Subject: New robotic mower for large, steep lawns

We build garden machines for a large tool manufacturer, which sells them under its own name and reopens our price every year. We need a robotic lawn mower that finds its way without a buried boundary wire, also near trees. It sits near the top of their range. Buyers will pay for performance, but cost still matters a lot: we must be able to bring it down each year, with parts we can buy from more than one source. Plan for 20,000 a year.

It should keep a lawn of 6,000 m² mown twice a week, on slopes up to 35 degrees. Cutting width should be at least 300 mm, and the owner sets the height from the app, from 25 to 90 mm. It runs on 18 V, draws 70 W on average and works 2.25 hours on a charge. It must follow bumpy ground without scalping it.

One person has to carry it: 16 kg at most, and no larger than 820 x 570 x 300 mm. It lives outdoors all season and gets hosed down, so IP45.

Safety follows EN 50636-2-107. The blades must stand still within two seconds when someone presses stop, or lifts the mower at the nose, the tail or either side. It must notice an obstacle at a push of no more than 30 N.

It has to charge in our existing dock. That gives 21 V at 7 A through two sprung jaws, 120 mm apart and 160 mm above the lawn, which take upright contacts 1 to 2 mm thick.

We are plastics moulders with a hand assembly line. We have no welding shop, and our people work with screwdrivers and simple presses. Dealers must be able to change blades, wheels and battery without opening the electronics.

# The design

**What the lawn and the slope ask for**

1. **Pace and energy.** At 0.45 m/s and a 350 mm cut, one charge covers 0.45 x 0.35 x 3600 x 2.25 = 1,280 m². Allowing 30% for overlap and turns, 6,000 m² takes seven charges. With about two hours of charging between runs, that is some 8.5 hours a day for two cuts a week. The run needs 70 x 2.25 = 158 Wh, so I take an 18 V, 10 Ah battery with 180 Wh.

2. **Push.** At 15.5 kg the mower weighs 152 N, and a slope of 35° pulls it back with 152 x sin 35° = 87 N.

**Three driven wheels**

3. **Drive all three wheels.** I estimate the centre of mass 135 mm behind the front axle and 133 mm up. Climbing 35°, the front wheels then carry only 55 N. Driving them alone, over free castors, needs a grip of 87 / 55 = 1.6, which grass can't give. With the rear wheel driven too, 0.7 is enough.

4. **Motors.** Two 42 mm brushless gearmotors give 6 Nm each on 230 mm wheels, and a hub motor gives 2 Nm on a 96 mm wheel: 2 x 6 / 0.115 + 2 / 0.048 = 146 N, against 87 N. At a grip of 0.7 the rear wheel needs 69 x 0.7 x 0.048 = 2.3 Nm, over its rating but under its 4 Nm peak, so long climbs need a heat calculation. A 6002 bearing outboard of each gearbox takes the wheel's load.

5. **Steer the rear wheel by motor.** A castor would swing downhill on a side slope. Turning it on the spot while climbing 35° takes about 69 N x 0.7 x 66 mm / 4 = 0.8 Nm; a worm gearmotor with a 57:19 gear pair gives 2.5 Nm. Two 6903 bearings carry the hollow shaft, through which the hub motor's lead runs.

**A wide cut in a short body**

6. **Two staggered discs.** One 350 mm disc starting at the same place would run into the rear wheel. Two 180 mm blade circles, 170 mm apart across the mower and 77 mm fore and aft, take 257 mm of length. The blades' corners clear each other by about 6 mm, and their paths overlap by 10 mm. Side by side they could not overlap. Each has a direct 60 W motor: 0.2 Nm at 2,800 rpm.

7. **Hang the deck on two equal arms.** With 150 mm between pins, ±15.5° gives cuts of 20 to 100 mm and keeps the discs parallel to the body. Vertical guides would need 80 mm of clean sliding length among the clippings; here the lift nut moves 33 mm. I estimate 20 N for the deck, which is 20 x 150 / 60 = 50 N at the nut, against 200 N rated. The Tr8 x 2 screw holds without power.

8. **Let the deck float.** The lifter only lies on the nut, so a hump can raise the deck at every setting but the highest. Ramped tines ahead of the blades start that rise, and walls beside the discs reach 6 mm below the blades.

**Telling a lift from a slope**

9. **Wheels that drop.** Raising the front wheels by 100 mm tilts the mower atan(100 / 410) = 14°, which a tilt sensor must accept as a slope. So the front axle sinks 3 mm and the rear wheel 4 mm when unloaded. Magnets and Hall latches sense the first, two switches the second. Any of the four brakes the cutters in hardware, and a broken wire reads as a lift. Straight down 35°, the rear wheel stays up while the ground carries more than its own 1.1 kg and its switches' push: 1.1 x 9.81 x cos 35° + 0.6 = 9.4 N. Without ballast it would have 6 N and drop from about 31°, so two steel bars of 0.55 kg lie on the tail floor and bring it to 152 x (135 x cos 35° - 133 x sin 35°) / 410 = 13 N. Climbing, the front axle has 55 N, where its 3.8 kg and its springs need 3.8 x 9.81 x cos 35° + 15 = 46 N. The stop key opens two contacts, and either brakes wheels and cutters.

10. **A rocking front axle.** It rocks ±3° on the same pin, all that the arches allow. That takes up 2 x 223 x sin 3° = 23 mm between the wheels, so the deck tilts less on bumps. Two springs steady the body. They press with only 15 N together, too little to raise the body off a loaded axle and feign a lift.

**Keeping water out**

11. **A closed tub inside the shell.** The shell has openings for lamps, keys, camera and contacts; sealing each would be fragile. The tub holds the controller and computer under one lid with one continuous seal and 18 screws outside it. Five sealed M12 plugs serve the shell, and four split grommets pass the leads of front wheels and cutters. The computer's 8 W leaves through the floor to a finned sink.

12. **Finding the way.** A satellite antenna sits at the highest point. A stereo and time-of-flight camera takes over near trees and sees obstacles.

13. **Bumper.** It trips after 1.5 mm, at 2 x 2.7 x 3.5 = 19 N from its springs.

**Making it at 20,000 a year**

- Shell and trim: moulded ASA for weather, the shell painted; walls mostly 2.2 to 3 mm.
- Bumper and skirts: moulded PP, which takes knocks. Edges where the mould halves shut lean 3°.
- Tub and wheel cores: PP-GF30. Axle, deck carrier, discs and steering housing: PA6-GF30, for stiffness.
- Brackets and arms: bent from one strip in progressive dies, so nothing is welded.
- Ballast: flat steel bar, sawn, drilled, tapped and zinc-plated.
- Fork: die-cast A380, machined at its seats. Steering shaft: turned stainless 303.
- Wheel hubs and steering pinion: sintered, which forms hexagon and teeth without cutting.
- Shared for cost: one arm serves twice, one Hall board serves bumper and axle, and thread-forming screws come in two diameters.
- Bought: motors, bearings, battery, computer, camera, antenna, seals and plugs, specified by common sizes where they exist.

**Assembly and service**

1. Fit inserts, wall sockets and axle bracket to the tub.
2. Close the axle round its drives and slider; pin it in place.
3. Fit the steering column, then fork and gear.
4. Fit sink, computer, lift, arms and deck; thread the plugs and close the grommets.
5. Fit boards, seal and lid.
6. Dress the shell; fit bumper and shell, connect the five plugs from below, add skirts and the tail floor with its ballast.
7. Fit wheels, discs, blades and battery; test a lift at every side.

Four screws lower the battery on its hatch. Each blade has one screw, and each front wheel has one under its cap. The lid over the boards stays shut for all of these, but the hatch opens into the same tub, so its gasket must go back clean. The rear wheel is one with its hub motor, whose lead ends on the main board, so changing it means opening the lid.

**Check against the brief**

Not yet in the model that follows: the battery's cover, the rear wheel's plug, more room in the wheel arches and radii in the axle halves. All hold up its release.

- Size: met, 741 x 513 x 267 mm against 820 x 570 x 300.
- Mass: 15.5 kg as drawn against 16 kg, but bought parts are estimated, so it must be weighed; the cover and plug must share the 0.5 kg left.
- Cutting width and height: met, 350 mm against 300, and 20 to 100 mm against 25 to 90. The app is still to be written.
- Lawn of 6,000 m² twice a week: met on paper, at 8.5 hours a day; to be tested.
- 18 V: met. 70 W and 2.25 hours: to be tested; 180 Wh allows 2.5 hours at 70 W.
- Slope of 35°: not yet shown, since thin margins rest on an estimated centre of mass. Straight downhill the rear wheel has 13 N and needs 9.4 N; uphill the front axle has 55 N and needs 46 N. Both are to be tested, also while braking, as is grip on wet grass. A centre of mass 11 mm further forward, or braking at 0.65 m/s², would drop the rear wheel, so each axle must be weighed, then ballast and braking set. A wheel that drops too soon stops the cutters, which errs on the safe side but leaves the slope uncut.
- Bumpy ground: to be tested.
- Blades still in two seconds: estimated at half a second; to be tested, as is the lift trip at each side.
- EN 50636-2-107 and IP45: to be tested.
- Obstacle at 30 N: 19 N before friction; to be tested.
- Dock: contacts are 120 mm apart and 1.5 mm thick. Their front edge ends at 162 mm, only 2 mm over the jaws' height, so docking with worn or sunken tyres is to be tested. The charging diode takes part of the 21 V that five full cells need; the charge they reach must be calculated.
- Navigation without a wire: to be tested near trees.
- No welding: met.
- Screwdrivers and simple presses: not wholly met; inserts need a heated press tip, and boards must come with their display, switches and leads soldered on.
- Service without opening the electronics: met for blades and front wheels; missed for the battery, whose hatch opens into the boards' tub, and for the rear wheel. A moulded cover over the battery, sealed to the tub's floor round the hatch and round the battery's lead, must part it from the boards but let it breathe through a membrane; its room under the lid, beside the nose sockets and round the lead's loop has to be worked out. A sealed eight-pole plug in the hub motor's lead, outside the tub at the fork, must let the wheel come off there; its room to swing with the fork has to be worked out.
- Cost: not costed. Second sources are still to be found for computer, camera and gearmotors.

**Trade-offs, some still open**

- At full speed the mower carries 1.6 J and the bumper springs absorb 0.5 J, so the camera must slow it before contact; for what it misses, the wheels would have to brake with (1.6 - 0.5) / 0.0105 = 105 N from the moment it trips, about all that level grass can grip, so a lower speed or a longer stroke is needed.
- On side slopes beyond about 12° the body leans onto a buffer, and the cut tilts by up to 3°, 9 mm at its edge, so low cuts must be raised there.
- An uncut strip of about 80 mm remains beside a wall.
- Held up by one side, the hanging axle lets a tyre brush its arch, with the cutters already braked; the arch needs more room.
- Several seats and boss roots in the axle halves have sharp inside corners, which need radii and a durability test.

design.py (build123d, millimetres) builds the pieces and their assembly, and ends with product, the parts list, where each made piece names the folder of its shop programs. Its other words: bodies: what moves as one, the first standing still; joins: how the copies of a body hold; joints: a tree, each at 0 in the pose drawn; stops: copies that meet at the end of a range; loops: pins that close a linkage; couples: gears, screws, belts and cables; followers: pushed along until they touch; rolls: how it runs on the floor; springs: their two ends; cables: drawn only; order: each copy with the way it comes from, and how far; show: about six seconds of the product at work; along: threaded on before the wire is fixed; bends: pressed aside as the other moves; yearly: how many are made in a year; spec: the ratings, loads, sizes and flows of such a product; drives: what moves each axis; unit: two parts of one bought reducer or screw. Part 1 of 5:

FILE: design.py
"""Wire-free three-wheel-drive robotic lawn mower. x runs from the front axle to the tail; the left side is -y."""
import math
from functools import cache

from build123d import *


# Mouldings and their screws
WALL = 3  # shell and tub
THIN = 2.2  # trim and small covers
GAP = 0.3  # seam between two mouldings
DRAFT, SHUT_OFF = 1, 3  # of walls; of edges at which cavity and core shut on each other
BLEND, THIN_BLEND, ROOT, NOOK = 1.5, 1.1, 0.8, 0.6  # radii of inside corners: between walls, between thin walls, under ribs and bosses, in the seal's groove
BIG, SMALL = 4.2, 2.9  # thread-forming screws
PILOT = {BIG: 3.3, SMALL: 2.3}
CLEAR = {BIG: 4.6, SMALL: 3.3}
BOSS = {BIG: 8.4, SMALL: 6.2}
SIDES = (-1, 1)  # left, right

# Front wheels
WHEEL_R, WHEEL_FACE, WHEEL_WIDTH = 115, 250, 54
AXLE_Z = WHEEL_R
ARCH_INNER, ARCH_TOP, ARCH_LIP = 198, 245, (3, 1)  # clear of the stretched tyre at full rock; lip: width, height
ARCH_FRONT, ARCH_REAR = [(-127, 60), (-124, 116), (-115, 159), (-103, 186)], [(114, 170), (127, 119), (129, 60)]  # x, z

# Shell: half sections. x, crown z, then (y, z) of the spine's upper and lower crease, the valley, the fender's ridge and its edge, and y of the foot
SKIN = [
    (-245, 134, 68, 132, 86, 130, 194, 120, 206, 119, 240, 102, 262),
    (-209, 151, 68, 149, 88, 147, 194, 135, 206, 134, 240, 109, 264),
    (-174, 167, 72, 165, 91, 162, 194, 150, 206, 150, 240, 123, 266),
    (-145, 180, 76, 178, 94, 172, 190, 163, 205, 172, 238, 146, 266),
    (-117, 192, 79, 190, 97, 181, 166, 177, 205, 202, 238, 178, 260),
    (-89, 202, 84, 199, 101, 188, 145, 189, 205, 226, 237, 210, 250),
    (-60, 211, 88, 207, 105, 194, 143, 199, 205, 242, 237, 233, 247),
    (-30, 220, 92, 214, 109, 201, 143, 207, 205, 252, 237, 245, 246),
    (0, 227, 96, 220, 114, 207, 143, 214, 205, 256, 237, 249, 246),
    (30, 233, 101, 225, 118, 211, 143, 220, 204, 253, 236, 245, 245),
    (60, 238, 105, 230, 122, 215, 143, 224, 192, 245, 233, 235, 242),
    (90, 242, 109, 233, 126, 218, 142, 224, 168, 235, 220, 212, 227),
    (120, 245, 112, 235, 128, 220, 138, 220, 149, 222, 192, 191, 197),
    (155, 247, 114, 236, 130, 222, 138, 213, 147, 206, 174, 185, 177),
    (200, 249, 115, 236, 131, 223, 139, 211, 149, 202, 170, 184, 173),
    (260, 249, 115, 236, 131, 223, 140, 211, 149, 201, 169, 184, 172),
    (320, 247, 115, 234, 130, 221, 139, 210, 148, 200, 168, 184, 171),
    (380, 243, 114, 229, 128, 217, 137, 207, 147, 198, 168, 184, 171),
    (440, 237, 112, 223, 126, 212, 135, 203, 145, 195, 168, 181, 171),
    (495, 230, 110, 216, 124, 206, 133, 198, 143, 190, 168, 176, 171),
]
SKIN_FOOT, CREASE_BLEND = 92, 3
NOSE_Z = (115, 175)  # plan of the nose at these heights
NOSE = ([(-231, 0), (-229, 45), (-222, 86), (-210, 123), (-193, 162), (-173, 198), (-152, 227), (-128, 251), (-94, 280)],
        [(-221, 0), (-218, 42), (-207, 79), (-190, 112), (-170, 148), (-150, 183), (-133, 212), (-110, 236), (-78, 266)])
TAIL_Z, TAIL_LEAN, TAIL_CHAMFER = 200, 3, (218, 30)  # the chamfer of its top edge: from this height, lean
TAIL = [(-300, 300), (200, 300), (290, 190), (415, 155, 110), (478, 58, 170)]
TERRACE = [  # the stepped flank: height and plan of each crease
    (96, [(60, 232), (180, 229), (280, 224), (345, 214), (395, 190), (440, 149), (474, 85), (491, 0)]),
    (131, [(60, 227), (180, 223), (280, 218), (343, 208), (392, 185), (436, 145), (470, 83), (487, 0)]),
    (154, [(60, 208), (180, 206), (280, 204), (332, 197), (374, 168), (415, 125), (448, 72), (464, 0)]),
    (167, [(60, 152), (180, 152), (275, 152), (312, 146), (340, 126), (372, 94), (398, 54), (410, 0)]),
]
RIM_FRONT, RIM_REAR, RIM_NOTCH = 116, 108, (72, 82, 122)  # lower edge; the notch over the bumper's middle: half widths, z
SLOPE = 12.5  # of the camera trough's floor, and of the tub's rim under it
TROUGH_AT, TROUGH_DEPTH = (-172, 168), 34
TROUGH = [(-20, 42, 8), (96, 68, 60), (213, 68, 12)]  # half outlines are (x, y, corner radius); this one lies along its floor
TROUGH_MOUTH = [(-40, 70, 8), (96, 82, 60), (223, 70, 14)]
WELL_Z = 228  # floor of the well for antenna, panel and stop key
DOME_X, DOME_BASE_D = 122, 144
WELL = [(148, 40, 4), (214, 92, 20), (327, 89, 22), (352, 0, 200)]
ACCENT = [(-119, 96, 3.5), (-86, 140, 14), (78, 139, 10), (103, 127, 3.5), (0, 116, 300)]
ACCENT_AT, ACCENT_SLOPE = (-110, 175), 10
ACCENT_EARS = [(-55, 150, 189), (45, 150, 207)]
LAMP = [(76, 125, 6), (201, 123, 22), (213, 140, 10), (213, 180, 1.5), (192, 145, 40), (76, 138, 6)]  # y, z
LAMP_BORDER = (2, 0.9)  # width, depth
LENS_GATE = (76.1, 131.5)  # y, z; a flat on the lens's inner end keeps the gate's mark off the window
LAMP_BOSSES, LAMP_Z = [(-192, 98), (-160, 168)], 131
LAMP_BOARD_SIZE = (14, 106)
CONTACT_AT, CONTACT_SIZE, CONTACT_Z = (-190, 60), (44, 11), 139
CONTACT_SCREWS = [(-8, -15), (9, -15)]  # from the contact's middle
CONTACT_STUD, TERMINAL_T = (0.5, -9), 0.8  # the screw that clamps the lead's ring terminal to the bare metal
CONTACT_T, CONTACT_FOOT = 1.52, 20
CONTACT_BLADE = [(-16, 2), (-16, 23, 2), (-6, 34, 3), (3, 29, 1.5), (5, 24.5, 1), (8, 27.5, 1), (17, 31, 1.5), (17, 2)]  # x, z
RAIN_X, RAIN_SIZE, RAIN_Z, RAIN_PITCH, RAIN_RIM = 430, (26, 34), 233, 10, 3
SHELL_SCREWS = [(-120, 128, 158.2), (70, 152, 197), (345, 126, 197)]  # through the tub's ears, clear of the discs
SKIRT_SCREWS = [(150, 212), (245, 208), (335, 198), (376, 180), (406, 159)]
CAMERA_SCREWS, CAMERA_SEAT = [(-28, 46), (20, 46)], 4.2
DOME_SCREWS = [(100, 50), (155, 40)]
GATE_RELIEF, RAIN_GATE = (9, 0.8), 7  # dimples under the sprues' marks of dome base and rain holder: diameter, depth; the holder's is so far behind its middle
PANEL_SCREWS = [(216, 66), (258, 74)]
STOP_SPRINGS, STOP_SWITCH, STOP_SWITCH_Z = (318, 38), (302, 0), 232
STOP_SWITCH_SIZE, STOP_SWITCH_PITCH, STOP_PLUNGER = (12, 18, 9), 26, (6, 13, 2.5)  # plunger: diameter, height, travel
HALL_SIZE, HALL_PITCH, HALL_REACH, HALL_SOCKET = (22, 34), 26, 8.5, 4  # the Hall board of bumper and axle: its screws, and its sensors and socket off their line
SHELL_WAYS = {"camera": (-5, 0, 16), "antenna": (126, 56, 16)}  # x, y, bore of the holes that pass a lead with its plug
WELL_DRAINS = [((282, 0), (64, 18)), ((302, -80), (36, 6)), ((302, 80), (36, 6))]  # the first also passes the tail's loom

# Bumper
BUMPER = [(-242, 62, 330), (-202, 186, 260), (-164, 243, 2), (-153, 249, 2), (-133, 249, 3), (-135, 220, 10), (-178, 138, 16), (-158, 100, 10), (-135, 94, 8)]
BUMPER_TOP, BUMPER_FOOT = 115, [(60, 98), (250, 87), (300, 87)]  # lower edge: y, z
BUMPER_SEAM, BUMPER_TRAVEL, BUMPER_WEB = 86, 12, -167.4  # the web that joins its two wings: x
BUMPER_OPENING = 111  # half its width, under the top plate
BUMPER_POST, BUMPER_SPRING, BUMPER_SPRING_LENGTH = (-143, 72), (-142, 40, 109.5), (30, 32)  # fitted, free
BUMPER_TAB = (4, 6)  # the tub's tab behind each spring: thickness, width
BUMPER_NOSE_POST, BUMPER_POST_D, BUMPER_WASHER_Z = (-190, 0), 8, 111.6
NOSE_POST_STEP = 10  # a wider mouth keeps the pin that cores this post short
BUMPER_PLAY, BUMPER_YAW = 0.2, 2.5  # under the tub's pads; sideways at the nose post
BUMPER_SENSOR, BUMPER_SENSOR_Z = (-135.5, 0), 125
BUMPER_TRIP, BUMPER_POLES = 1.5, 7  # the stroke at which the field of two opposed magnets reverses at the sensors; their pitch
MAGNET_D, MAGNET_H = 6, 3
BUMPER_SPRING_D, BUMPER_WIRE, STOP_SPRING_D, STOP_WIRE = 10, 1.2, 8, 0.6

# Skirt and brushes
SKIRT = [(130, 245, 3), (172, 255.5, 60), (345, 251, 150), (455, 168, 190), (497, 58, 200)]
SKIRT_SHELF = [(131.7, 228, 3), (173, 229, 60), (342, 221, 150), (445, 153, 190), (489, 55, 200)]
SKIRT_SHOULDER, SKIRT_LEDGE, SKIRT_SEAM = 100, 24, 352
SKIRT_EDGE = [(80, 53), (316, 53), (334, 63), (540, 63)]  # lower edge: x, z
SKIRT_TOE, SKIRT_TOE_Z = [(114, 257.5, 9), (176, 254.5, 4), (176, 240, 4), (114, 240, 6)], 62
TAIL_FLOOR = [(335, -150, 30), (348, -209, 6), (441, -149, 180), (484, -53, 190), (484, 53, 190), (441, 149, 180), (348, 209, 6), (371, 125, 100), (371, 60, 60), (335, 6, 20)]
BAFFLE, TAIL_OPENING, TAIL_SCREWS = [(380, 50), (400, 95)], 118, 3  # lower edge of its wall: x, z; the skirt's screws from this one on hold it
BALLAST_AT, BALLAST_SIZE, BALLAST_SCREWS = (400, 94), (50, 56, 25), [(-15, 0), (15, 0)]  # two bars on the tail floor keep the rear wheel loaded downhill; screws from a bar's middle
BRUSH_Y, BRUSH_ROWS, BRUSH_SCREWS = 226, [(66, 110), (79, 114), (92, 117)], (72.5, 85.5)  # rows: z, x of the tips

# Camera
INSERT_FROM, INSERT_THICK, INSERT_LIP = 44, 2, 7
HOUSING = [(-73, 62, 4), (30, 62, 14)]
HOUSING_TOP, HOUSING_STEP = 251, (-40, 244)
FINS, FIN_PITCH, FIN_FROM = 12, 6.5, -64
SNOUT, SNOUT_X = [(58, 211, 15), (44, 248, 11)], -85
LENSES = [(-32, 224, 15), (32, 224, 15), (7, 239, 9), (-7, 240, 6)]  # y, z, diameter: stereo pair, time-of-flight lens and its lamp
HOUSING_FOOT, HOUSING_WALL, CAMERA_FIXING = 186, 2.5, (54, 206)
HOOD = [(-100, 52, 3), (32, 70, 12), (82, 30, 3)]
HOOD_Z, HOOD_DRAFT = 262, 37
HOOD_CROWN = [(-96, 240), (-94, 253.3), (-74, 262, 20), (100, 252)]  # x, z
HOOD_EDGE = [(-90.4, 252.3), (-77, 230, 8), (30, 246, 20), (120, 246)]
HOOD_SCREWS = [(-28, 24), (16, 24)]

# Antenna dome, panel and stop key
DOME_R, DOME_RIM, DOME_TOP, DOME_RING_R = 76, (253, 259), 267, 56
KEYPAD_AT, KEYPAD_SIZE, KEYPAD_Z = (241, 0), (62, 92), 245.5
DISPLAY_AT, DISPLAY_SIZE = (236, 0), (20, 68)
KEYS_X, KEY_PITCH, KEY_SIZE, POWER_KEY_D = 258, 20, (10, 12), 11
MAT_SIZE, MAT_SKIN = (18, 3 * KEY_PITCH + KEY_SIZE[1] + 9), 0.8  # the key mat, and the skin that carries each key
MAT_GAP, MAT_LIP = 1, (0.8, 1.7, 45)  # under the panel; the sealing lip that spans it: width, free height, lean
MAT_PIPS, MAT_PIP_D, MAT_PIP_HOLE = [(KEYS_X, KEY_PITCH)], 2, 2.1  # they locate the mat in the panel's board
PANEL_END, PANEL_FOOT = 286, 234
PANEL_BOARD_AT, PANEL_BOARD_SIZE, PANEL_BOARD_Z, PANEL_BOARD_SCREWS = (241, 0), (54, 106), 236, [(220, 48), (262, 48)]
PANEL_PADS, LAMP_PADS = (241, -47), (4.5, 0)  # where their leads are soldered in; the lamp's from its board's middle
STOP_FRONT, STOP_CROWN, STOP_CHAMFER = [(0, 256, 400), (50, 254.5, 6), (64, 246, 6), (100, 239)], 256, 250
STOP_HINGE, STOP_STUB, STOP_ARM_Y, STOP_SWING = (275, 230.3), 4.4, 60, 4.5
STOP_ARM, STOP_SEAT_Z = 14, 246
BOARD = 1.6

# Front wheel: z points outward from its outer face
RIM_R, TYRE_R, TYRE_WIDTH, STRETCH = 98.4, 103.5, 51, 0.021
WEB_Z = -27  # inner face of the core's web
SEAT_R, BEAD, TYRE_KEYS = 96.9, 9, 4  # the tyre's seat, and the width of the bead that keeps it on
LUGS, LUG_ROWS = 16, [(-7, 112.5, 0.5), (-19, 115, 0), (-32, 115, 0), (-44, 112.5, 0.5)]  # z, tip radius, share of a pitch
LUG_TIP, LUG_DRAFT = (4, 5), (23.5, 15)  # round the wheel, and across it
SPOKES, SPOKE_ANGLE = 5, 67.5
SPOKE, SPOKE_DEPTH, SPOKE_DRAFT = [(33, -3.5, 1.5), (80, -17, 2), (81, 14, 2), (33, 4, 1.5)], 8, 42
SPOKE_SLOT = [(38, -1.5, 1), (76, -11, 1), (76, 5, 1), (38, 1.5, 1)]
SPOKE_FACET, FACET_DEPTH = [(26, -12, 1), (83, -30, 2), (93, 0, 70), (84, 27, 2), (26, 12, 1)], 0.7
COVER_R, COVER_SCREW_R, CAP_D = 95.2, 58, 29
HUB_D, HUB_FLANGE, HUB_SCREW_R, HEXAGON = 22, (46, 4), 17, 12
HUB_FOOT, COVER_SEAT = -52, -12

# Tub, lid and battery
TUB, TUB_DRAFT = [(-152, 104, 22), (408, 104, 40), (455, 46, 30)], 1.5
RIM_Z, RIM_KNEE, FLANGE, FLANGE_T = 197, 60, 14, 3.6
SHELF_Z, BAY_Z, TUNNEL_Z, TRAY_Z, TAIL_FLOOR_Z = 116, 76, 152, 188, 148  # undersides of the floor, front to rear
FLOOR_STEPS = (-122, -38, 96.5, 326.5)
GROOVE, SEAL = (-0.5, 4, 3), (0.4, 3.1, 4)  # from, to (outward of the wall), height
GROOVE_BED, SEAL_CROWN = 2.1, 1.2  # the wall under and beside the groove; radius of the seal's upper edges
LID_SCREWS = [(-160, 90), (-75, 113), (10, 113), (100, 113), (190, 113), (280, 113), (370, 113), (438, 81)]
LID_MIDDLE_SCREWS = [(-161, 0), (464, 0)]
LID_DOME, LID_TOP = 64, 219.5
LID_RIBS, LID_RIB = [((-132, -100.5), (74, -100.5)), ((-132, 100.5), (74, 100.5)), ((-149.5, -80), (-149.5, 80))], 9  # they keep its flat part down on the seal
BATTERY_X, BATTERY_SIZE = -80.5, (52, 116, 78)
HATCH_SIZE, HATCH_OPENING, HATCH_SCREWS, GASKET = (80, 192), (60, 152), [(BATTERY_X - 25, 88), (BATTERY_X + 25, 88)], (3, 2)  # foam: free, squeezed
HATCH_RIB, BATTERY_PAD, BATTERY_PLUG = (70, 22), (18, 100), (BATTERY_X + 17, 105)  # rib: half length, height; plug: x, z
STRAP_T, STRAP_WIDTH, STRAP_SCREW_Y, STRAP_FOOT_Z = 0.91, 20, 68, 84
WHEEL_WAY, CUTTER_WAY, PLUG_HOLE = (0, 32), (72, 66), 16  # a motor's plug passes these holes; a split grommet then closes each
WALL_SOCKETS = {"left nose": (-80, -1, 127), "right nose": (-80, 1, 127), "camera": (40, 1, 165), "antenna": (66, 1, 165), "tail": (372, -1, 166)}  # x, side, z
SOCKET_THREAD, SOCKET_BODY, SOCKET_NUT, LOOM_PLUG = (12, 11), (16, 8), (15, 3), (15, 30)  # M12 x 1 connectors: size across, length
VENT_AT, VENT_HOLE = (385, 72), 8
BOARD_AT, BOARD_SIZE, BOARD_Z = (260, 0), (124, 160), 197
BOARD_SCREWS = [(203, 75), (317, 75), (260, 40)]
FRONT_PLUGS = {"battery": -62, "left cutter": -44, "left wheel": -23, "lift": 0, "right wheel": 23, "computer": 42, "right cutter": 61}  # y on the main board's edge
REAR_PLUGS = {"tail": -61, "steering": -42, "rear wheel": -20, "encoder": 27}
SIDE_PLUGS = {"charge": 252, "lamp": 275, "bumper": 295, "axle": 295}  # x
PEG_D, PEG_EDGE, PEG_PITCH = 3, 4.68, 4.7  # pegs of the Micro-Fit 3.0 sockets
COMPUTER_AT, COMPUTER_SIZE, COMPUTER_Z, COMPUTER_SCREW = (138, 60), (80, 68), 201, (35, 29)
SPREADER, HEAT_WINDOW, HEAT_PAD = 25, 28, (1, 0.8)  # the computer's block reaches through the floor to the sink; pad: free, squeezed
SINK_OPENING = (HEAT_WINDOW + 2, HEAT_WINDOW + 2)  # of its gasket
SINK_AT, SINK_SIZE, SINK_FINS, SINK_SCREW = (138, 65), (78, 66, 3), (6, 7.4, 1.8, 32), (24, 27)  # fins: number, pitch, thickness, depth
FLOOR_RIB_Y, FLOOR_RIB_Z = 4.5, (166.5, 163)  # ribs on the tunnel's floor: the middle pair; tops of those along and across

# Rocking axle: sizes along it are from the middle
AXLE_R, AXLE_END, AXLE_FLANGE, ROCK = 25.5, 192, 34, 3  # the wheel arches leave room for no more rock
GEARMOTOR_D, GEARMOTOR_FROM, GEARMOTOR_FACE, GEARMOTOR_SCREW_R, GEARMOTOR_RATIO = 42, 52, 162, 17.5, 120
WHEEL_BEARING, WHEEL_BEARING_AT, WHEEL_SEAL_AT = (15, 32, 9), 172, 183
AXLE_ROOM = 0.35  # the halves leave it along each bearing and over each motor plate
AXLE_SCREWS = [(30, 40), (30, 92), (30, 144), (24.5, 184)]
PLATE, MOTOR_PLATE, MOTOR_PLATE_BORE = 2.66, 49.6, 22.2  # thickness of the deck's bracket and the motor plate; that plate's side
PIVOT_D, PIVOT_HALF, AXLE_BRACKET_HALF, AXLE_BRACKET_T = 10, 28.7, (33.5, 64), 3.42
AXLE_BRACKET_SCREWS, AXLE_PEG_Y, AXLE_PEG_D = [(17, 13), (17, 49)], 54, 8  # two pegs of the tub take the wheels' yaw
AXLE_PEG_SLOT, AXLE_BRACKET_CLEAR = 9.2, 5  # the left peg stands in a round hole, the right one in a slot of this length; the screws' holes
BUFFER_Y, BUFFER, BUFFER_SQUEEZE, BUFFER_CUP = 99, (12, 6), 1.2, (13.4, 18)  # the cup round each buffer is the hard stop
ROCK_SPRING_Y, ROCK_SPRING_Z, ROCK_SPRING_D, ROCK_WIRE = 75, (142, 164), 16, 1.25  # two springs keep the body upright on the axle, but can't raise it off the pivot
AXLE_DROP, PIVOT_SLOT = 3, 10.2  # the axle sinks on its pin before either wheel leaves the ground; the width of its slot
SLIDER, SLIDER_EYE, SLIDER_LEAD_IN, SLIDER_DRAFT = (28, 17, 42), 15, 0.8, 0.6  # the block on the pin that takes the wheels' torque
SLIDER_PLAY, SLIDER_ROOM, SLIDEWAY_WALL = 0.2, 0.8, 2.5  # its way in the axle: play on each side, room at each end for the gate's mark
AXLE_MAGNET, MAST = (3, 170), 8.5  # x, z: two magnets lie on edge in a square mast, half the drop over the Hall latches
MAST_HOLE, MAST_WELL, MAST_WELL_TOP = 23, (12.6, 22), 174.5  # the mast's room to rock in the bracket and in the tub's floor
AXLE_SENSOR, AXLE_SENSOR_Z, AXLE_LEAD_Z = (22.7, 0), 169.2, 187

# Cutting deck, drawn at a cut of 60: heights of its parts are over the blades
CUT, CUT_RANGE = 60, (20, 100)
DISCS = [(195, -85), (272, 85)]
BLADES, BLADE_PIVOT_R, BLADE, BLADE_EYE = 6, 64, (35, 18, 0.61), (9, 5.8)  # eye: from the end, diameter
BLADE_BEVEL = 18
DISC_R, DISC_T, DISC_RIM_Z, DISC_HUB_Z, DISC_SCREW_R = 73, 2.5, 1.2, 8, 13.5
CUTTER_HUB, CUTTER_SET_Z = [(14, 8, 10.5), (36, 10.5, 16.5), (20, 16.5, 23.5)], 19.5  # diameter, from, to
CARRIER_Z, CUTTER_D, CUTTER_LENGTH, CUTTER_SCREW_R = 24, 57, 44, 19
CUTTER_RIBS, CUTTER_VENT = (12, 4), (39, 10)  # on the motor's case: number, height; the disc draws air past them through four holes: radius, bore
GUARD = [(58, -48, 4), (58, -120, 10), (108, -185, 10), (290, -185, 6), (290, -48, 20), (326, -12, 20), (326, 185, 6), (185, 185, 10), (135, 120, 10), (135, 48, 4), (203, 48, 8), (203, -48, 8)]
GUARD_WALL_Y, GUARD_WALLS, GUARD_RIB_Y, GUARD_RIB_X, GUARD_RIB = 182, [(112, 284), (189, 320)], (50, 135), (-59, 46), 11  # cross ribs: from a disc's axis
TINES, TINE_R, TINE_LENGTH, SKID_FOOT, SKID_RAMP = (55, 85, 115, 145), 96, 40, -6, 40  # y; they end this far from a disc's axis
CUTTER_LEAD_Z, CUTTER_BOW_Y, CLIP_X, CLIP = 102, 105, 150, (9.5, 1.2, 9)  # P-clip: width, thickness, reach to its screw
ARM_X, ARM_LENGTH, ARM_Z, ARM_PIN_D = 75, 150, (136, 112), 6
ARM_T, ARM_HALF, ARM_EYE, ARM_RISE, ARM_WEB, ARM_WINDOW = 1.9, 41.4, 8, 12, (33, 120), (41, 82, 26)
DECK_BRACKET_HALF, DECK_BRACKET_SCREW = (38, 17), (9, 20)
HOME_MAGNET = (241, 0, 146.5)  # at the top of the lift it gives 10 mT at the main board's sensor

# Lift
LIFT_X, LIFT_LEAD, GUIDE_Y, GUIDE_TOP, GUIDE_LENGTH = 135, 2, 18, 157.2, 50
GUIDE_EYE, GUIDE_SPARE, NUT_HUB = 6.5, 1, 6  # the guide's head stays clear of the lowest nut; the nut's hub under its plate
LIFT_CLIP, LIFT_TIP = (5, 11, 0.7), (6, 1.5)  # DIN 6799 5 on the spindle's end is the nut's lower stop: groove, outside, thickness; the tip beyond it: diameter, length
LIFTER_PIN_D, ARM_SLOT = 5, (56.5, 73)  # the slot in the arm's legs, from its front pin
LIFTER_WIDTH, LIFTER_RIM = 22, 15  # its rim passes the nut's hub, and is so deep that the motor may stall against a jammed deck
LIFTER_WEB = 54  # its length; water and clippings fall through at both ends
WORM_BOX, WORM_SCREWS = (-31, 15, 16, 24), [(9, 9), (-24, 9)]  # worm gearmotor: x from, to, half width, height; its M3 holes

# Steering and rear wheel
STEER_X, STEER_RANGE, STEER_STOP = 410, 100, 104
REAR_R, REAR_WIDTH, HUB_MOTOR = 48, 66, (76, 60)
FORK_Z, FORK_HUB, FORK_INNER, FORK_OUTER, FORK_PAD_Z, FORK_WAY_Z = 112, (27, 126), 36, 40.4, 59, 100
FORK_FOOT, FORK_SLOT, FORK_WAY_D, HUB_AXLE_END = 37, 8.1, 6.5, 52
FORK_FLAT, FORK_SET_Z, STEER_SEAT = 8, 121.5, 29.98  # the set screw's flat and height; the bored seats, N7
STEER_BEARING, STEER_BEARING_Z, STEER_SEAL_Z = (17, 30, 7), (138, 177), 127.5
WHEEL_DROP = 4  # the shaft slides down in its bearings when the mower is lifted
COLUMN_D, STEER_PLATE_Z = 35, 178
STEER_SCREWS = [(374, -10), (374, 40), (444, 26), (443, -28)]
STEER_MODULE, STEER_TEETH, GEAR_Z, GEAR_FLAT, SHAFT_TOP, SHAFT_BORE = 1, (57, 19), (188, 196, 202), 7, 205.5, 8.5
STEER_CLIP_Z = GEAR_Z[2] + 0.6  # clear of the gate's mark on the gear's hub
GEAR_WEB, RING_MAGNET = 2.5, (21, 30, 3)
ENCODER_AT, ENCODER_SIZE, ENCODER_Z, ENCODER_SCREWS = (410, 30), (34, 27), 200, [(398, 38), (422, 38)]
LIFT_SWITCHES, LIFT_SWITCH_SIZE, LIFT_SWITCH_TRAVEL = [(400, 21), (420, 21)], (6, 6, 3), (-0.4, 1.2)  # under that board, on the gear's face

# Cables
THICK_LEAD, REAR_LEAD, THIN_LEAD, LEAD_BEND = 5, 4, 3.5, 3.4  # diameters; the bends' radius, in diameters
SOCKET_Z = {"Micro-Fit": 3.7, "PH": 2.4, "SH": 1.5, "upright": 2.9}  # a socket's mouth over its board
PLUG_OUT, PLUG_SIZE = 5, {"Micro-Fit": (1.5, 0.9, 6.8), "PH": (2, 1.8, 4.5), "SH": (1, 2, 2.8)}  # width for each pole, width to add, height
PLUG_IN = 3  # the contacts' depth in the socket
LOOM_Z, LOOM_Y = LID_TOP + 2.75, 153  # the shell's leads: between lid and well; where they turn into their plugs
LANE_Y, LANE, LANE_STEP = 97, [(-40, 161), (66, 183), (94, 198)], 4.5  # along the tub's side: x, z of the lowest lead


# ---------------------------------------------------------------- ways to draw

def tan(degrees):
    return math.tan(math.radians(degrees))


def polar(radius, degrees, centre=(0, 0)):
    return centre[0] + radius * math.cos(math.radians(degrees)), centre[1] + radius * math.sin(math.radians(degrees))


def both(half):
    """Corners of the side y >= 0, front to rear, with their mirror images."""
    return [*half, *((c[0], -c[1], *c[2:]) for c in reversed(half) if c[1])]


def oblong(x0, x1, y0, y1, radius=0):
    return [(x0, y0, radius), (x1, y0, radius), (x1, y1, radius), (x0, y1, radius)]


def patch(at, size, radius=0):
    return oblong(at[0] - size[0] / 2, at[0] + size[0] / 2, at[1] - size[1] / 2, at[1] + size[1] / 2, radius)


def outline(corners, z=0, grow=0):
    """The lines and arcs round corners (x, y, radius), moved outward by grow."""
    points = [Vector(c[0], c[1], z) for c in corners]
    hand = math.copysign(1, sum(a.cross(b).Z for a, b in zip(points, points[1:] + points[:1])))
    arcs = []
    for k, (here, corner) in enumerate(zip(points, corners)):
        come, go = (here - points[k - 1]).normalized(), (points[(k + 1) % len(points)] - here).normalized()
        turn = math.atan2(come.cross(go).Z, come.dot(go))
        here += Vector(come.Y + go.Y, -come.X - go.X) * (hand * grow / (1 + come.dot(go)))
        radius = max(corner[2] + grow * hand * math.copysign(1, turn), 0.4) if corner[2:] and corner[2] else 0
        back = radius * math.tan(abs(turn) / 2)
        arcs.append((here - come * back, here + (go - come).normalized() * radius * (1 / math.cos(turn / 2) - 1), here + go * back) if radius else (here,))
    edges = []
    for arc, following in zip(arcs, arcs[1:] + arcs[:1]):
        edges += [Edge.make_three_point_arc(*arc)] if len(arc) == 3 else []
        edges.append(Edge.make_line(arc[-1], following[0]))
    return edges


def between(*levels):
    """The solid ruled through outlines."""
    walls = []
    for a, b in (pair for near, far in zip(levels, levels[1:]) for pair in zip(near, far)):
        flat = a.geom_type == GeomType.LINE and (a % 0 - b % 0).length < 1e-7
        walls.append(Face(Wire.make_polygon([a @ 0, a @ 1, b @ 1, b @ 0])) if flat else Shell.make_loft([Wire([a]), Wire([b])], True).face())
    return Solid(Shell([Face(Wire(levels[0])), *walls, Face(Wire(levels[-1]))]))


def prism(corners, z0, z1, draft=DRAFT, grow=0):
    """The outline at z0, drawn to z1 and narrowing by the draft."""
    if not draft:
        return Solid.extrude(Face(Wire(outline(corners, z0, grow))), (0, 0, z1 - z0))
    return between(outline(corners, z0, grow), outline(corners, z1, grow - abs(z1 - z0) * tan(draft)))


def post(at, d, z0, z1, draft=DRAFT):
    """A round of diameter d at z0, drawn to z1 and narrowing by the draft."""
    base, height = Plane((at[0], at[1], z0), z_dir=(0, 0, z1 - z0)), abs(z1 - z0)
    return Solid.make_cone(d / 2, d / 2 - height * tan(draft), height, base) if draft else Solid.make_cylinder(d / 2, height, base)


def rod(d, start, end):
    way = Vector(end) - Vector(start)
    return Solid.make_cylinder(d / 2, way.length, Plane(start, z_dir=way))


def brick(x0, x1, y0, y1, z0, z1):
    return Solid.make_box(abs(x1 - x0), abs(y1 - y0), abs(z1 - z0), Plane((min(x0, x1), min(y0, y1), min(z0, z1))))


def turned(profile):
    """The profile (r, z, corner radius) revolved about z."""
    return Solid.revolve(Plane.XZ * Face(Wire(outline(profile))), 360, Axis.Z)


def across(profile, y0=-400, y1=400, grow=0):
    """The side profile (x, z, corner radius) drawn from y0 to y1."""
    return Plane.XZ * prism(profile, -y0, -y1, 0, grow)


def along(profile, x0, x1, draft=0, grow=0):
    """The front profile (y, z, corner radius) drawn from x0 to x1."""
    return Plane.YZ * prism(profile, x0, x1, draft, grow)


def symmetric(half):
    """A front profile (y, z, corner radius) from its side y >= 0."""
    return [*half, *((-c[0], *c[1:]) for c in reversed(half) if c[0])]


def ramp(at, degrees):
    """The plane through (x, z) that rises toward the tail."""
    return Plane((at[0], 0, at[1]), x_dir=(1, 0, tan(degrees)), z_dir=(-tan(degrees), 0, 1))


def rib(a, b, root, tip, thick=1.8):
    """An upright rib between two plan points, thinning from root to tip."""
    way = Vector(b[0] - a[0], b[1] - a[1])
    return Plane((a[0], a[1], 0), x_dir=way, z_dir=(0, 0, 1)) * prism(oblong(0, way.length, -thick / 2, thick / 2), root, tip, 0.6)


def boss(at, tip, root, size=BIG):
    """A screw boss, widening from its tip."""
    return post(at, BOSS[size], tip, root, -0.6)


def pilot(at, mouth, end, size=BIG):
    return post(at, PILOT[size] + 0.1, mouth, end, 0.55)


def passage(at, z0, z1, size=BIG):
    return post(at, CLEAR[size], z0, z1, 0)


def inside_corners(part, least=55):
    """The edges in which two faces meet in a hollow, and turn by so many degrees or more."""
    sides = {}
    for face in part.faces():
        for edge in face.edges():
            sides.setdefault(edge, []).append(face)
    normals = {edge: [face.normal_at(edge @ 0.5) for face in faces] for edge, faces in sides.items() if len(faces) == 2}
    return ShapeList(edge for edge, (a, b) in normals.items() if a.get_angle(b) >= least and a.cross(b).dot(edge % 0.5) < 0)


def roots(part, *levels):
    """The inside corners that lie level at these heights."""
    return inside_corners(part).filter_by(lambda edge: any(abs((edge @ 0.2).Z - z) + abs((edge @ 0.8).Z - z) < 0.01 for z in levels))


def eased(solid, way, radius):
    """The solid with the edges of its end face toward that way rounded."""
    return solid.fillet(radius, max(solid.faces(), key=lambda face: face.normal_at().dot(Vector(way))).edges())


def sided(corners, side):
    return [(c[0], side * c[1], *c[2:]) for c in corners]


def paired(places):
    return [(p[0], side * p[1], *p[2:]) for p in places for side in SIDES]


def inward(points, depth):
    """Plan points (x, y) of the side y >= 0, in order from nose to tail, moved toward the middle."""
    ring = [Vector(p[0], p[1]) for p in points]
    ends = [Vector(ring[1].X, -ring[1].Y) if not ring[0].Y else ring[0], *ring, Vector(ring[-2].X, -ring[-2].Y) if not ring[-1].Y else ring[-1]]
    ways = [((b - a).normalized() if a != b else Vector()) + ((c - b).normalized() if b != c else Vector()) for a, b, c in zip(ends, ends[1:], ends[2:])]
    depths = depth if isinstance(depth, list) else [depth] * len(ring)
    return [tuple(p + Vector(w.Y, -w.X).normalized() * d)[:2] for p, w, d in zip(ring, ways, depths)]


def bow(points, z):
    """The points of a smooth curve, from half its plan points, one end of which lies on the middle line. z: one height, or one a point."""
    half = [(*p, h) for p, h in zip(points, z if isinstance(z, list) else [z] * len(points))]
    half = half[::-1] if abs(half[0][1]) < 1e-6 else half
    return [Vector(p) for p in half + [(x, -y, h) for x, y, h in half[-2::-1]]]


def tier(points, z, pace):
    """A closed wire: the bow through the points and its chord. pace: the bow that spaces the points of all tiers alike."""
    curve, guide = bow(points, z), bow(pace, 0)
    steps = [sum((b - a).length for a, b in zip(guide[:k], guide[1:])) for k in range(len(guide))]
    return Wire([Edge.make_spline(curve, parameters=steps), Edge.make_line(curve[-1], curve[0])])


# ---------------------------------------------------------------- the skin

def trough_z(x):
    return TROUGH_AT[1] + (x - TROUGH_AT[0]) * tan(SLOPE)


def creases(row):
    x, crown, *pairs, foot = row
    return [Vector(x, 0, crown), Vector(x, pairs[0] / 2, crown), *(Vector(x, y, z) for y, z in zip(pairs[::2], pairs[1::2])), Vector(x, foot, SKIN_FOOT)]


def skin_section(k, depth):
    """Points across row k, depth under the surface: the crown, three for the blend at each crease, and the foot."""
    line, before, after = (creases(SKIN[i]) for i in (k, max(k - 1, 0), min(k + 1, len(SKIN) - 1)))
    downs = [Vector(0, b.Z - a.Z, a.Y - b.Y).normalized() for a, b in zip(line, line[1:])]
    rates = [after[j] + after[j + 1] - before[j] - before[j + 1] for j in range(len(downs))]
    sinks = [depth * math.hypot(1, rate.dot(down) / rate.X) for rate, down in zip(rates, downs)]
    corners = [line[j] + (downs[j - 1] + downs[j]) * ((sinks[j - 1] + sinks[j]) / 2 / (1 + downs[j - 1].dot(downs[j]))) for j in range(1, len(downs))]
    corners.append(line[-1] + Vector(0, sinks[-1] / downs[-1].Y, 0))
    half = []
    for last, here, following in zip(corners, corners[1:], corners[2:]):
        back, on = (here + (to - here).normalized() * CREASE_BLEND for to in (last, following))
        half += [back, (back + here * 2 + on) / 4, on]
    half.append(corners[-1])
    return [Vector(p.X, -p.Y, p.Z) for p in half[::-1]] + [line[0] + downs[0] * sinks[0]] + half


@cache
def back_body(depth):
    """Bonnet, spine, fenders and upper flanks: flats and blends lofted between lengthwise curves."""
    sections = [skin_section(k, depth) for k in range(len(SKIN))]
    rails = [Edge.make_spline(list(points), parameters=[row[0] for row in SKIN]) for points in zip(*sections)]
    faces, ends, k = [Face.make_surface_from_curves(rails[-1], rails[0])], [], 0
    while k < len(rails) - 1:
        curved = abs(k + 1 - len(rails) // 2) in (0, 2, 5, 8, 11, 14)
        faces.append(Shell.make_loft([Wire([rail]) for rail in rails[k:k + 2 + curved]], not curved).face())
        k += 1 + curved
    for row in (SKIN[0], SKIN[-1]):
        ends.append(Face(Wire([e for face in faces for e in face.edges() if all(abs(v.X - row[0]) < 1e-3 for v in e.vertices())])))
    return Solid(Shell(faces + ends))


def nose_line(z, depth):
    t = (z - NOSE_Z[0]) / (NOSE_Z[1] - NOSE_Z[0])
    leans = [math.dist(a, b) / (NOSE_Z[1] - NOSE_Z[0]) for a, b in zip(*NOSE)]
    return inward([(a[0] + (b[0] - a[0]) * t, a[1] + (b[1] - a[1]) * t) for a, b in zip(*NOSE)], [depth * math.hypot(1, lean) for lean in leans])


@cache
def nose_body(depth):
    """What lies behind the nose's leaning face."""
    wires = []
    for z in (SKIN_FOOT + 2, 262):
        nose = tier(nose_line(z, depth), z, NOSE[0]).edges().sort_by(SortBy.LENGTH)[-1]
        wires.append(Wire([nose, *Wire.make_polygon([nose @ 1, (40, -300, z), (520, -300, z), (520, 300, z), (40, 300, z), nose @ 0], close=False).edges()]))
    return Solid.make_loft(wires, ruled=True)


def tail_body(depth):
    """What lies ahead of the tail's face."""
    knee = TAIL_CHAMFER[0] - depth * tan(TAIL_CHAMFER[1] / 2)
    grow = lambda z: (TAIL_Z - min(z, knee)) * tan(TAIL_LEAN) - max(z - knee, 0) * tan(TAIL_CHAMFER[1]) - depth
    return between(*(outline(both(TAIL), z, grow(z)) for z in (SKIN_FOOT - 2, knee, 270)))


@cache
def terrace_body(depth):
    """The stepped flanks under the ledge."""
    wires = []
    for k, (z, plan) in enumerate(TERRACE):
        shifts = []
        for j in range(len(plan)):
            ups = [Vector(math.dist(a[1][j], b[1][j]), b[0] - a[0]).normalized() for a, b in zip(TERRACE[max(k - 1, 0):k + 1], TERRACE[max(k, 1):k + 2])]
            ins = [Vector(up.Y, -up.X) for up in ups]
            shifts.append((ins[0] + ins[1]) * (depth / (1 + ins[0].dot(ins[1]))) if len(ins) == 2 else Vector(depth / ins[0].X, 0) if k == 0 else Vector(0, depth / ins[0].Y))
        wires.append(tier(inward(plan, [s.X for s in shifts]), z + sum(s.Y for s in shifts) / len(plan), TERRACE[0][1]))
    return Solid.make_loft(wires, ruled=True)


def trough(depth, radius):
    plain = between(outline(both(TROUGH), -depth, depth * 0.85), outline(both(TROUGH_MOUTH), TROUGH_DEPTH - depth, depth * 0.9))
    return ramp(TROUGH_AT, SLOPE) * eased(plain, (0, 0, -1), radius)


def hollows(depth):
    """The camera trough, the well and the rain sensor's pocket, grown by depth."""
    return [trough(depth, BLEND + depth),
            post((DOME_X, 0), DOME_BASE_D + 2 * depth, WELL_Z - depth, 262, -1.5),
            prism(both(WELL), WELL_Z - depth, 262, -1, depth),
            prism(patch((RAIN_X, 0), RAIN_SIZE, 12), RAIN_Z - depth, 250, -3, depth)]


@cache
def skin(depth):
    """The whole body as one solid, depth under its surface."""
    return (back_body(depth) & nose_body(depth) & tail_body(depth)).fuse(terrace_body(depth)).cut(*hollows(depth))


def arch(side, grow=0):
    """The wheel's opening."""
    rear, front = ([(x + k * grow, z + grow / 2 * (z > AXLE_Z + 30)) for x, z in line] for line, k in ((ARCH_REAR, 1), (ARCH_FRONT, -1)))
    with BuildPart() as opening:
        with BuildSketch(Plane.XZ.offset(-side * (ARCH_INNER - grow))):
            with BuildLine():
                Polyline(*rear, *front)
                ThreePointArc(front[-1], (0, ARCH_TOP + grow), rear[0])
            make_face()
        extrude(amount=200, dir=(0, side, 0))
    return opening.solid()


@cache
def under_shell():
    """All that lies under the shell's lower edge."""
    near, far, top = RIM_NOTCH
    notch = along(symmetric([(far, RIM_FRONT), (near, top)]), -400, -205)
    return across([(-400, 0), (600, 0), (600, RIM_REAR), (0, RIM_REAR), (0, RIM_FRONT), (-400, RIM_FRONT)]).fuse(notch, *map(arch, SIDES))


def lamp_window(side):
    """With its sunk border."""
    return (lamp_shape(side) - nose_body(WALL + 1)).fuse(lamp_shape(side, LAMP_BORDER[0]) - nose_body(LAMP_BORDER[1]))


def lamp_shape(side, grow=0):
    return along([(side * y, z, r) for y, z, r in LAMP], -120, -320, -0.6, grow - 0.5)


def trim_windows(side):
    """The openings for an accent and for a contact's base."""
    return [prism(sided(ACCENT, side), 170, 232, 0.6), prism(patch((CONTACT_AT[0], side * CONTACT_AT[1]), CONTACT_SIZE, 5), CONTACT_Z, 180, 0.6, GAP)]


def contact_screws():
    return [(x + dx, y + dy) for x, y in paired([CONTACT_AT]) for dx, dy in CONTACT_SCREWS]


def hall_screws(at):
    return [(at[0], at[1] + side * HALL_PITCH / 2) for side in SIDES]


def stop_switch_screws():
    return paired([(STOP_SWITCH[0], STOP_SWITCH_PITCH / 2)])


def ceiling(body, at):
    """The height of the body's top over a point."""
    return max(point.Z for point, _ in body.find_intersection_points(Axis((at[0], at[1], 0), (0, 0, 1))))


def shell_beads():
    """The lips along the wheel arches, and the rim round the rain sensor."""
    (width, height), rain = ARCH_LIP, patch((RAIN_X, 0), RAIN_SIZE, 12)
    lips = [arch(side, width) & brick(-150, 96, side * (ARCH_INNER + 10), side * 300, RIM_FRONT - 2, 270) for side in SIDES]
    return [bead & back_body(-height) for bead in (*lips, prism(rain, RAIN_Z + 1, 250, 10, RAIN_RIM + 1) - hollows(0)[-1])]


def shell_room():
    """The shell's inside, rounded where the walls of trough, well and pocket meet its roof."""
    plain = skin(WALL).solid()
    rims = [wire for face in plain.faces() if face.geom_type == GeomType.BSPLINE for wire in face.inner_wires()]
    return plain.fillet(BLEND, [edge for wire in rims for edge in wire.edges()])


@cache
def make_shell():
    room = shell_room()
    bosses = [(at, at[2], BIG) for at in paired(SHELL_SCREWS)] + [(at, RIM_REAR, BIG) for at in paired(SKIRT_SCREWS)]
    bosses += [(at, at[2], SMALL) for at in paired(ACCENT_EARS)] + [(at, LAMP_Z, SMALL) for at in paired(LAMP_BOSSES)] + [(at, CONTACT_Z, SMALL) for at in contact_screws()]
    bosses.append((BUMPER_NOSE_POST, BUMPER_WASHER_Z, BIG))
    tops = [ceiling(room, at) for at, _, _ in bosses]
    under = [boss(at, z, top + 8, size) for (at, z, size), top in zip(bosses, tops)]
    under += [post(at, 9, trough_z(at[0]) - CAMERA_SEAT, trough_z(at[0]), -3) for at in paired(CAMERA_SCREWS)]
    with BuildPart() as shell:
        add(skin(0))
        fillet(roots(shell.part, WELL_Z), BLEND)
        add(shell_beads())
        add(room.cut(*under), mode=Mode.SUBTRACT)
        add(under_shell(), mode=Mode.SUBTRACT)
        add(boss(BUMPER_NOSE_POST, BUMPER_WASHER_Z, RIM_FRONT))
        add([post(at, 6.2, WELL_Z - 1, WELL_Z + 2, 5) for at in paired([STOP_SPRINGS])] + [boss(at, STOP_SWITCH_Z, WELL_Z - 1, SMALL) for at in stop_switch_screws()])
        holes = [pilot(at, z - 1, top, size) for (at, z, size), top in zip(bosses, tops)]
        holes.append(post(BUMPER_NOSE_POST, CLEAR[BIG], BUMPER_WASHER_Z, BUMPER_WASHER_Z + NOSE_POST_STEP))
        holes += [passage(at, trough_z(at[0]) - 6, trough_z(at[0]) + 3) for at in paired(CAMERA_SCREWS)]
        holes += [passage(at, WELL_Z - 4, WELL_Z + 1) for at in paired(DOME_SCREWS)] + [passage(at, WELL_Z - 4, WELL_Z + 1, SMALL) for at in paired(PANEL_SCREWS)]
        holes += [pilot(at, STOP_SWITCH_Z, WELL_Z - 4, SMALL) for at in stop_switch_screws()]
        holes += [post((RAIN_X, side * RAIN_PITCH / 2), 3.4, RAIN_Z - 4, RAIN_Z + 1, 0) for side in SIDES]
        holes += [post(way, way[2], 200, WELL_Z + 1, 0) for way in SHELL_WAYS.values()] + [prism(patch(*drain, 2.5), WELL_Z - WALL, WELL_Z, -DRAFT) for drain in WELL_DRAINS]
        holes += [post((x, 0), GATE_RELIEF[0], z, z - GATE_RELIEF[1], 45) for x, z in ((DOME_X, WELL_Z), (RAIN_X + RAIN_GATE, RAIN_Z))]
        for side in SIDES:
            holes += [lamp_window(side), *trim_windows(side)]
        add(holes, mode=Mode.SUBTRACT)
    return shell.part

# ---------------------------------------------------------------- bumper and skirt

def bumper_body(depth):
    near, far, top = RIM_NOTCH
    shoulder = BUMPER_TOP - 3 - depth * tan(22.5)
    hump = prism(both([(BUMPER[0][0] + 4, 62, 330), (-226, 102), (-212, 102)]), BUMPER_TOP - 4, top - 1 - depth, 25, 1 - depth * 1.1)
    beam = between(*(outline(both(BUMPER), z, grow - depth) for z, grow in ((80 - depth, (shoulder - 80 + depth) * tan(2)), (shoulder, 0), (BUMPER_TOP - depth, (shoulder + depth - BUMPER_TOP) * 0.8))))
    return beam.fuse(hump & along(symmetric([(far + 8, RIM_FRONT - 7), (near - 1, top - 1)]), -260, -200, 0, -depth))


def under_bumper():
    return along(symmetric([*BUMPER_FOOT, (300, 40)]), -300, -100)


def bumper_back():
    """The opening toward the tub."""
    top = BUMPER_TOP - WALL
    return prism(oblong(BUMPER_WEB + 1, -120, -150, 150), 70, top) & prism(oblong(-200, -100, -BUMPER_OPENING, BUMPER_OPENING), top, 70, -SHUT_OFF)


def bumper_magnets():
    return [(BUMPER_SENSOR[0] - HALL_REACH - BUMPER_TRIP + k * BUMPER_POLES / 2, 0) for k in SIDES]


def make_bumper():
    """Slides on a post of the shell and two of the tub, whose floor shuts its magnets in. The rear slots end its stroke; a knock on a wing swings it.

    Each spring lies free in its trough until the ramp of the tub's tab, which passes through a slot, loads it.
    """
    plate, top = BUMPER_TOP - WALL, RIM_NOTCH[2]
    spring_x, spring_y, spring_z = BUMPER_SPRING
    front, rear = bumper_magnets()
    with BuildPart() as bumper:
        add(bumper_body(0))
        add([bumper_body(WALL), bumper_back(), under_bumper()], mode=Mode.SUBTRACT)
        add([brick(-260, -225, side * BUMPER_SEAM - 0.5, side * BUMPER_SEAM + 0.5, 90, 120) - bumper_body(0.6) for side in SIDES], mode=Mode.SUBTRACT)
        seat, half, slot = spring_x - BUMPER_SPRING_LENGTH[0], BUMPER_SPRING_D / 2 + 0.6, BUMPER_TAB[1] / 2 + 0.5
        troughs = [oblong(seat, seat + BUMPER_SPRING_LENGTH[1] + 0.3, side * spring_y - half, side * spring_y + half, 1) for side in SIDES]
        slots = [oblong(spring_x - BUMPER_TRAVEL - 0.5, spring_x + BUMPER_TAB[0] + 0.5, side * spring_y - slot, side * spring_y + slot, 0.5) for side in SIDES]
        floor = spring_z - BUMPER_SPRING_D / 2 - 0.1
        add([prism(plan, plate + 1, floor - THIN, DRAFT, THIN) for plan in troughs + slots] + [prism(oblong(front[0] - 5, rear[0] + 5, -5, 5, 4), plate + 1, plate - 2)])
        add([rib((-238, y), (BUMPER_WEB, y), top, plate - 11, 2.4) & bumper_body(1) for y in (-76, -14.5, 14.5, 76)])
        add((rib((BUMPER_WEB, -122), (BUMPER_WEB, 122), plate + 1, 90, 3) & bumper_body(1)) - under_bumper())
        add([rib((BUMPER_WEB, y), (BUMPER_POST[0] + 5, y), plate + 1, plate - 9, 2.4) for y in (-82, -62, 62, 82)])
        add([prism(trough, BUMPER_TOP, floor, 0.6) for trough in troughs] + [prism(plan, BUMPER_TOP, floor - THIN - 1, 0.6) for plan in slots], mode=Mode.SUBTRACT)
        add([post(at, MAGNET_D - 0.09, BUMPER_TOP, BUMPER_TOP - MAGNET_H, 0) for at in (front, rear)], mode=Mode.SUBTRACT)
        with BuildSketch(Plane.XY.offset(plate)):
            with Locations(*((x - BUMPER_TRAVEL / 2, y) for x, y in paired([BUMPER_POST]))):
                SlotOverall(BUMPER_POST_D + BUMPER_TRAVEL, BUMPER_POST_D + 0.6)
            with Locations((BUMPER_NOSE_POST[0] - BUMPER_TRAVEL / 2, 0)):
                RectangleRounded(BUMPER_POST_D + BUMPER_TRAVEL + 1, BUMPER_POST_D + 2 * BUMPER_YAW, BUMPER_POST_D / 2)
        extrude(amount=WALL, mode=Mode.SUBTRACT)
    return bumper.part


def skirt_body(depth):
    shoulder, top = SKIRT_SHOULDER - depth * 0.7, RIM_REAR - depth
    wall = between(outline(both(SKIRT), 48 - depth, (shoulder - 48 + depth) * tan(DRAFT) - depth), outline(both(SKIRT), shoulder, -depth), outline(both(SKIRT_SHELF), top, -depth / 2))
    return wall.fuse(*(prism(sided(SKIRT_TOE, side), 50 - depth * 0.3, SKIRT_TOE_Z - depth, 6, -depth) for side in SIDES))


def under_skirt():
    return across([*SKIRT_EDGE, (SKIRT_EDGE[-1][0], 20), (SKIRT_EDGE[0][0], 20)])


def within_skirt():
    return prism(both([(100, 228), *SKIRT_SHELF[2:]]), RIM_REAR + 1, 40, -SHUT_OFF, -SKIRT_LEDGE)


def brush_holes(side):
    return [rod(CLEAR[SMALL], (SKIRT[0][0] - 4, side * BRUSH_Y, z), (SKIRT[0][0] + WALL + 1, side * BRUSH_Y, z)) for z in BRUSH_SCREWS]


def toe_mouth(side):
    """Opens the toe's hollow into the skirt, flush with the inside of its front wall."""
    (x, y, _), foot = SKIRT[0], 48 - WALL
    front = x + WALL - (SKIRT_SHOULDER - WALL * 0.7 - foot) * tan(DRAFT)
    return prism(sided(oblong(front, x + 15, y - 10, y + 2), side), foot, SKIRT_TOE_Z - WALL)


def behind_seam(x):
    """All that lies behind a leaning joint of the skirt, whose top is at x."""
    lean = lambda z: (x - (RIM_REAR - z) * tan(SHUT_OFF), z)
    return across([lean(20), (560, 20), (560, 140), lean(140)])


@cache
def whole_skirt():
    with BuildPart() as skirt:
        add(skirt_body(0))
        add([skirt_body(WALL), under_skirt(), within_skirt()], mode=Mode.SUBTRACT)
        add([passage(at, RIM_REAR - 5, RIM_REAR) for at in paired(SKIRT_SCREWS)], mode=Mode.SUBTRACT)
        add([room for side in SIDES for room in (toe_mouth(side), *brush_holes(side))], mode=Mode.SUBTRACT)
    return skirt.part


def skirt_part(room):
    with BuildPart() as part:
        add(whole_skirt())
        add(room, mode=Mode.INTERSECT)
    return part.part


def make_right_skirt():
    return skirt_part(brick(90, 400, 100, 300, 40, 120) - behind_seam(SKIRT_SEAM))


def make_left_skirt():
    return mirror(make_right_skirt(), Plane.XZ)


def make_rear_skirt():
    return skirt_part(behind_seam(SKIRT_SEAM + GAP))


def make_tail_floor():
    """Closes the tail round the fork; its front wall stands between the blades and the rear wheel."""
    top, (foot, rim) = RIM_REAR - WALL, BAFFLE
    with BuildPart() as floor:
        add(prism(TAIL_FLOOR, top, foot[1], 0.6))
        add([prism(TAIL_FLOOR, top - WALL, foot[1] - 1, -0.6, -3.4), across([foot, rim, (520, rim[1]), (520, 40), (foot[0], 40)])], mode=Mode.SUBTRACT)
        fillet(roots(floor.part, top - WALL), BLEND)
        add([rib((x, y), (445 - abs(y) / 5, y), top - 1, top - 14, 2.2) for x, y in ((336, -130), (336, -85), (372, 85), (371, 130))])
        add([post((STEER_X, 0), TAIL_OPENING, top, top - WALL, -DRAFT), *(passage(at, top - WALL, top) for at in paired(SKIRT_SCREWS[TAIL_SCREWS:]) + ballast_screws())], mode=Mode.SUBTRACT)
    return floor.part


def ballast_screws():
    return [at for centre in paired([BALLAST_AT]) for at in around(centre, BALLAST_SCREWS)]


def make_ballast():
    """A length of flat bar; z = 0 on the tail floor."""
    with BuildPart() as ballast:
        Box(*BALLAST_SIZE, align=(Align.CENTER, Align.CENTER, Align.MIN))
        add([post(at, 4, 0, 10, 0) for at in BALLAST_SCREWS], mode=Mode.SUBTRACT)
    return ballast.part


def make_brush():
    """Stands on z = 0 with its tufts up; x is the height on the mower."""
    middle = BRUSH_ROWS[1][0]
    with BuildPart() as brush:
        add(prism(patch((0, 0), (36, 26), 3), 0, 2.5))
        add([post((z - middle, y), 4.2, 2, SKIRT[0][0] - tip, 1.5) for z, tip in BRUSH_ROWS for y in (-9, 0, 9)])  # tufts as pins
        add([boss((z - middle, 0), 8, 2, SMALL) for z in BRUSH_SCREWS])
        add([pilot((z - middle, 0), 0, 8, SMALL) for z in BRUSH_SCREWS], mode=Mode.SUBTRACT)
    return brush.part


# ---------------------------------------------------------------- accents, lamps and contacts

def under_accent(lift=0):
    return ramp(ACCENT_AT, ACCENT_SLOPE) * brick(-80, 300, -200, 200, -60, lift)


def accent_z(x):
    return ACCENT_AT[1] + (x - ACCENT_AT[0]) * tan(ACCENT_SLOPE)


def make_right_accent():
    with BuildPart() as accent:
        add(prism(ACCENT, 168, 232, 0.6, -GAP) & back_body(0.3))
        add(prism(ACCENT, 168, 232, -0.6, -GAP - THIN) - under_accent(THIN), mode=Mode.SUBTRACT)
        fillet(inside_corners(accent.part), ROOT)
        for x, y, z in ACCENT_EARS:
            add([post((x, y), 8, z, z - 8, -DRAFT), prism(oblong(x - 3.5, x + 3.5, y - 13, y), z - 8, z + 4) & under_accent(THIN)])
        add(under_accent(), mode=Mode.SUBTRACT)
        for x, y, z in ACCENT_EARS:
            add([passage((x, y), z - 8, z, SMALL), post((x, y), 6.2, z - 8, z - 3, 0)], mode=Mode.SUBTRACT)
    return accent.part


def make_left_accent():
    return mirror(make_right_accent(), Plane.XZ)


def make_right_lens():
    """Goes in from the front; its two tabs are clamped under the lamp's board."""
    tab = LAMP_Z - BOARD
    with BuildPart() as lens:
        add((lamp_shape(1, -0.15) & nose_body(LAMP_BORDER[1])) - nose_body(LAMP_BORDER[1] + THIN))
        split(bisect_by=Plane.ZX.offset(LENS_GATE[0]))
        add([along(patch((y, tab - THIN / 2), (11, THIN)), x + 5, -240, -0.55, -0.1) & nose_body(LAMP_BORDER[1] + THIN / 2) for x, y in LAMP_BOSSES])
        add([prism([(x - 1.65, y - 1.65, 1.5), (x + 6, y - 1.8), (x + 6, y + 1.8), (x - 1.65, y + 1.65, 1.5)], tab - 3, tab + 1, 0) for x, y in LAMP_BOSSES], mode=Mode.SUBTRACT)
    return lens.part


def make_left_lens():
    return mirror(make_right_lens(), Plane.XZ)


def make_contact_base():
    """Origin under the contact's middle, on the plane of its screw bosses."""
    top = ramp((0, 160 - CONTACT_Z), 24)
    with BuildPart() as base:
        add(prism(patch((0, 0), CONTACT_SIZE, 5), -THIN, 34, 0.6) - top * brick(-40, 40, -20, 20, 0, 30))
        add(prism(oblong(-14, 15, -CONTACT_FOOT, -3, 3), -THIN, 0))
        add(prism(patch((0, 0), CONTACT_SIZE, 5), -THIN, 34, 0.6, -2) - top * brick(-40, 40, -20, 20, -2, 30), mode=Mode.SUBTRACT)
        add([brick(-16.2, 17.2, -0.9, 0.9, 0, 34), post(CONTACT_STUD, 6.4, -THIN, 0, 0), *(passage(at, -THIN, 0, SMALL) for at in CONTACT_SCREWS)], mode=Mode.SUBTRACT)
    return base.part


def make_contact():
    """A nickel-plated blade on a bent foot; origin as for its base."""
    t, foot = CONTACT_T, -THIN
    x0, x1 = CONTACT_BLADE[0][0], CONTACT_BLADE[-1][0]
    with BuildPart() as contact:
        add(along([(-t / 2, 2), (-t / 2, foot, t), (-CONTACT_FOOT, foot), (-CONTACT_FOOT, foot - t), (t / 2, foot - t, 2 * t), (t / 2, 2)], x0, x1))
        add(across(CONTACT_BLADE, -t / 2, t / 2))
        add([passage(at, foot - t, foot, SMALL) for at in (*CONTACT_SCREWS, CONTACT_STUD)], mode=Mode.SUBTRACT)
    return contact.part


def make_ring_terminal():
    """Its tongue lies on z = 0, and its barrel points along x."""
    with BuildPart() as terminal:
        add([prism([(-3, -3, 2.9), (3, -3, 2), (5, -1.5), (7, -1.5), (7, 1.5), (5, 1.5), (3, 3, 2), (-3, 3, 2.9)], 0, TERMINAL_T, 0), rod(4, (6, 0, 2.1), (14, 0, 2.1))])
        Hole(1.6)
    return terminal.part


# ---------------------------------------------------------------- camera

def trough_floor(lift):
    """All that lies under the trough's floor, raised by lift."""
    return ramp(TROUGH_AT, SLOPE) * brick(-100, 320, -200, 200, -80, lift)
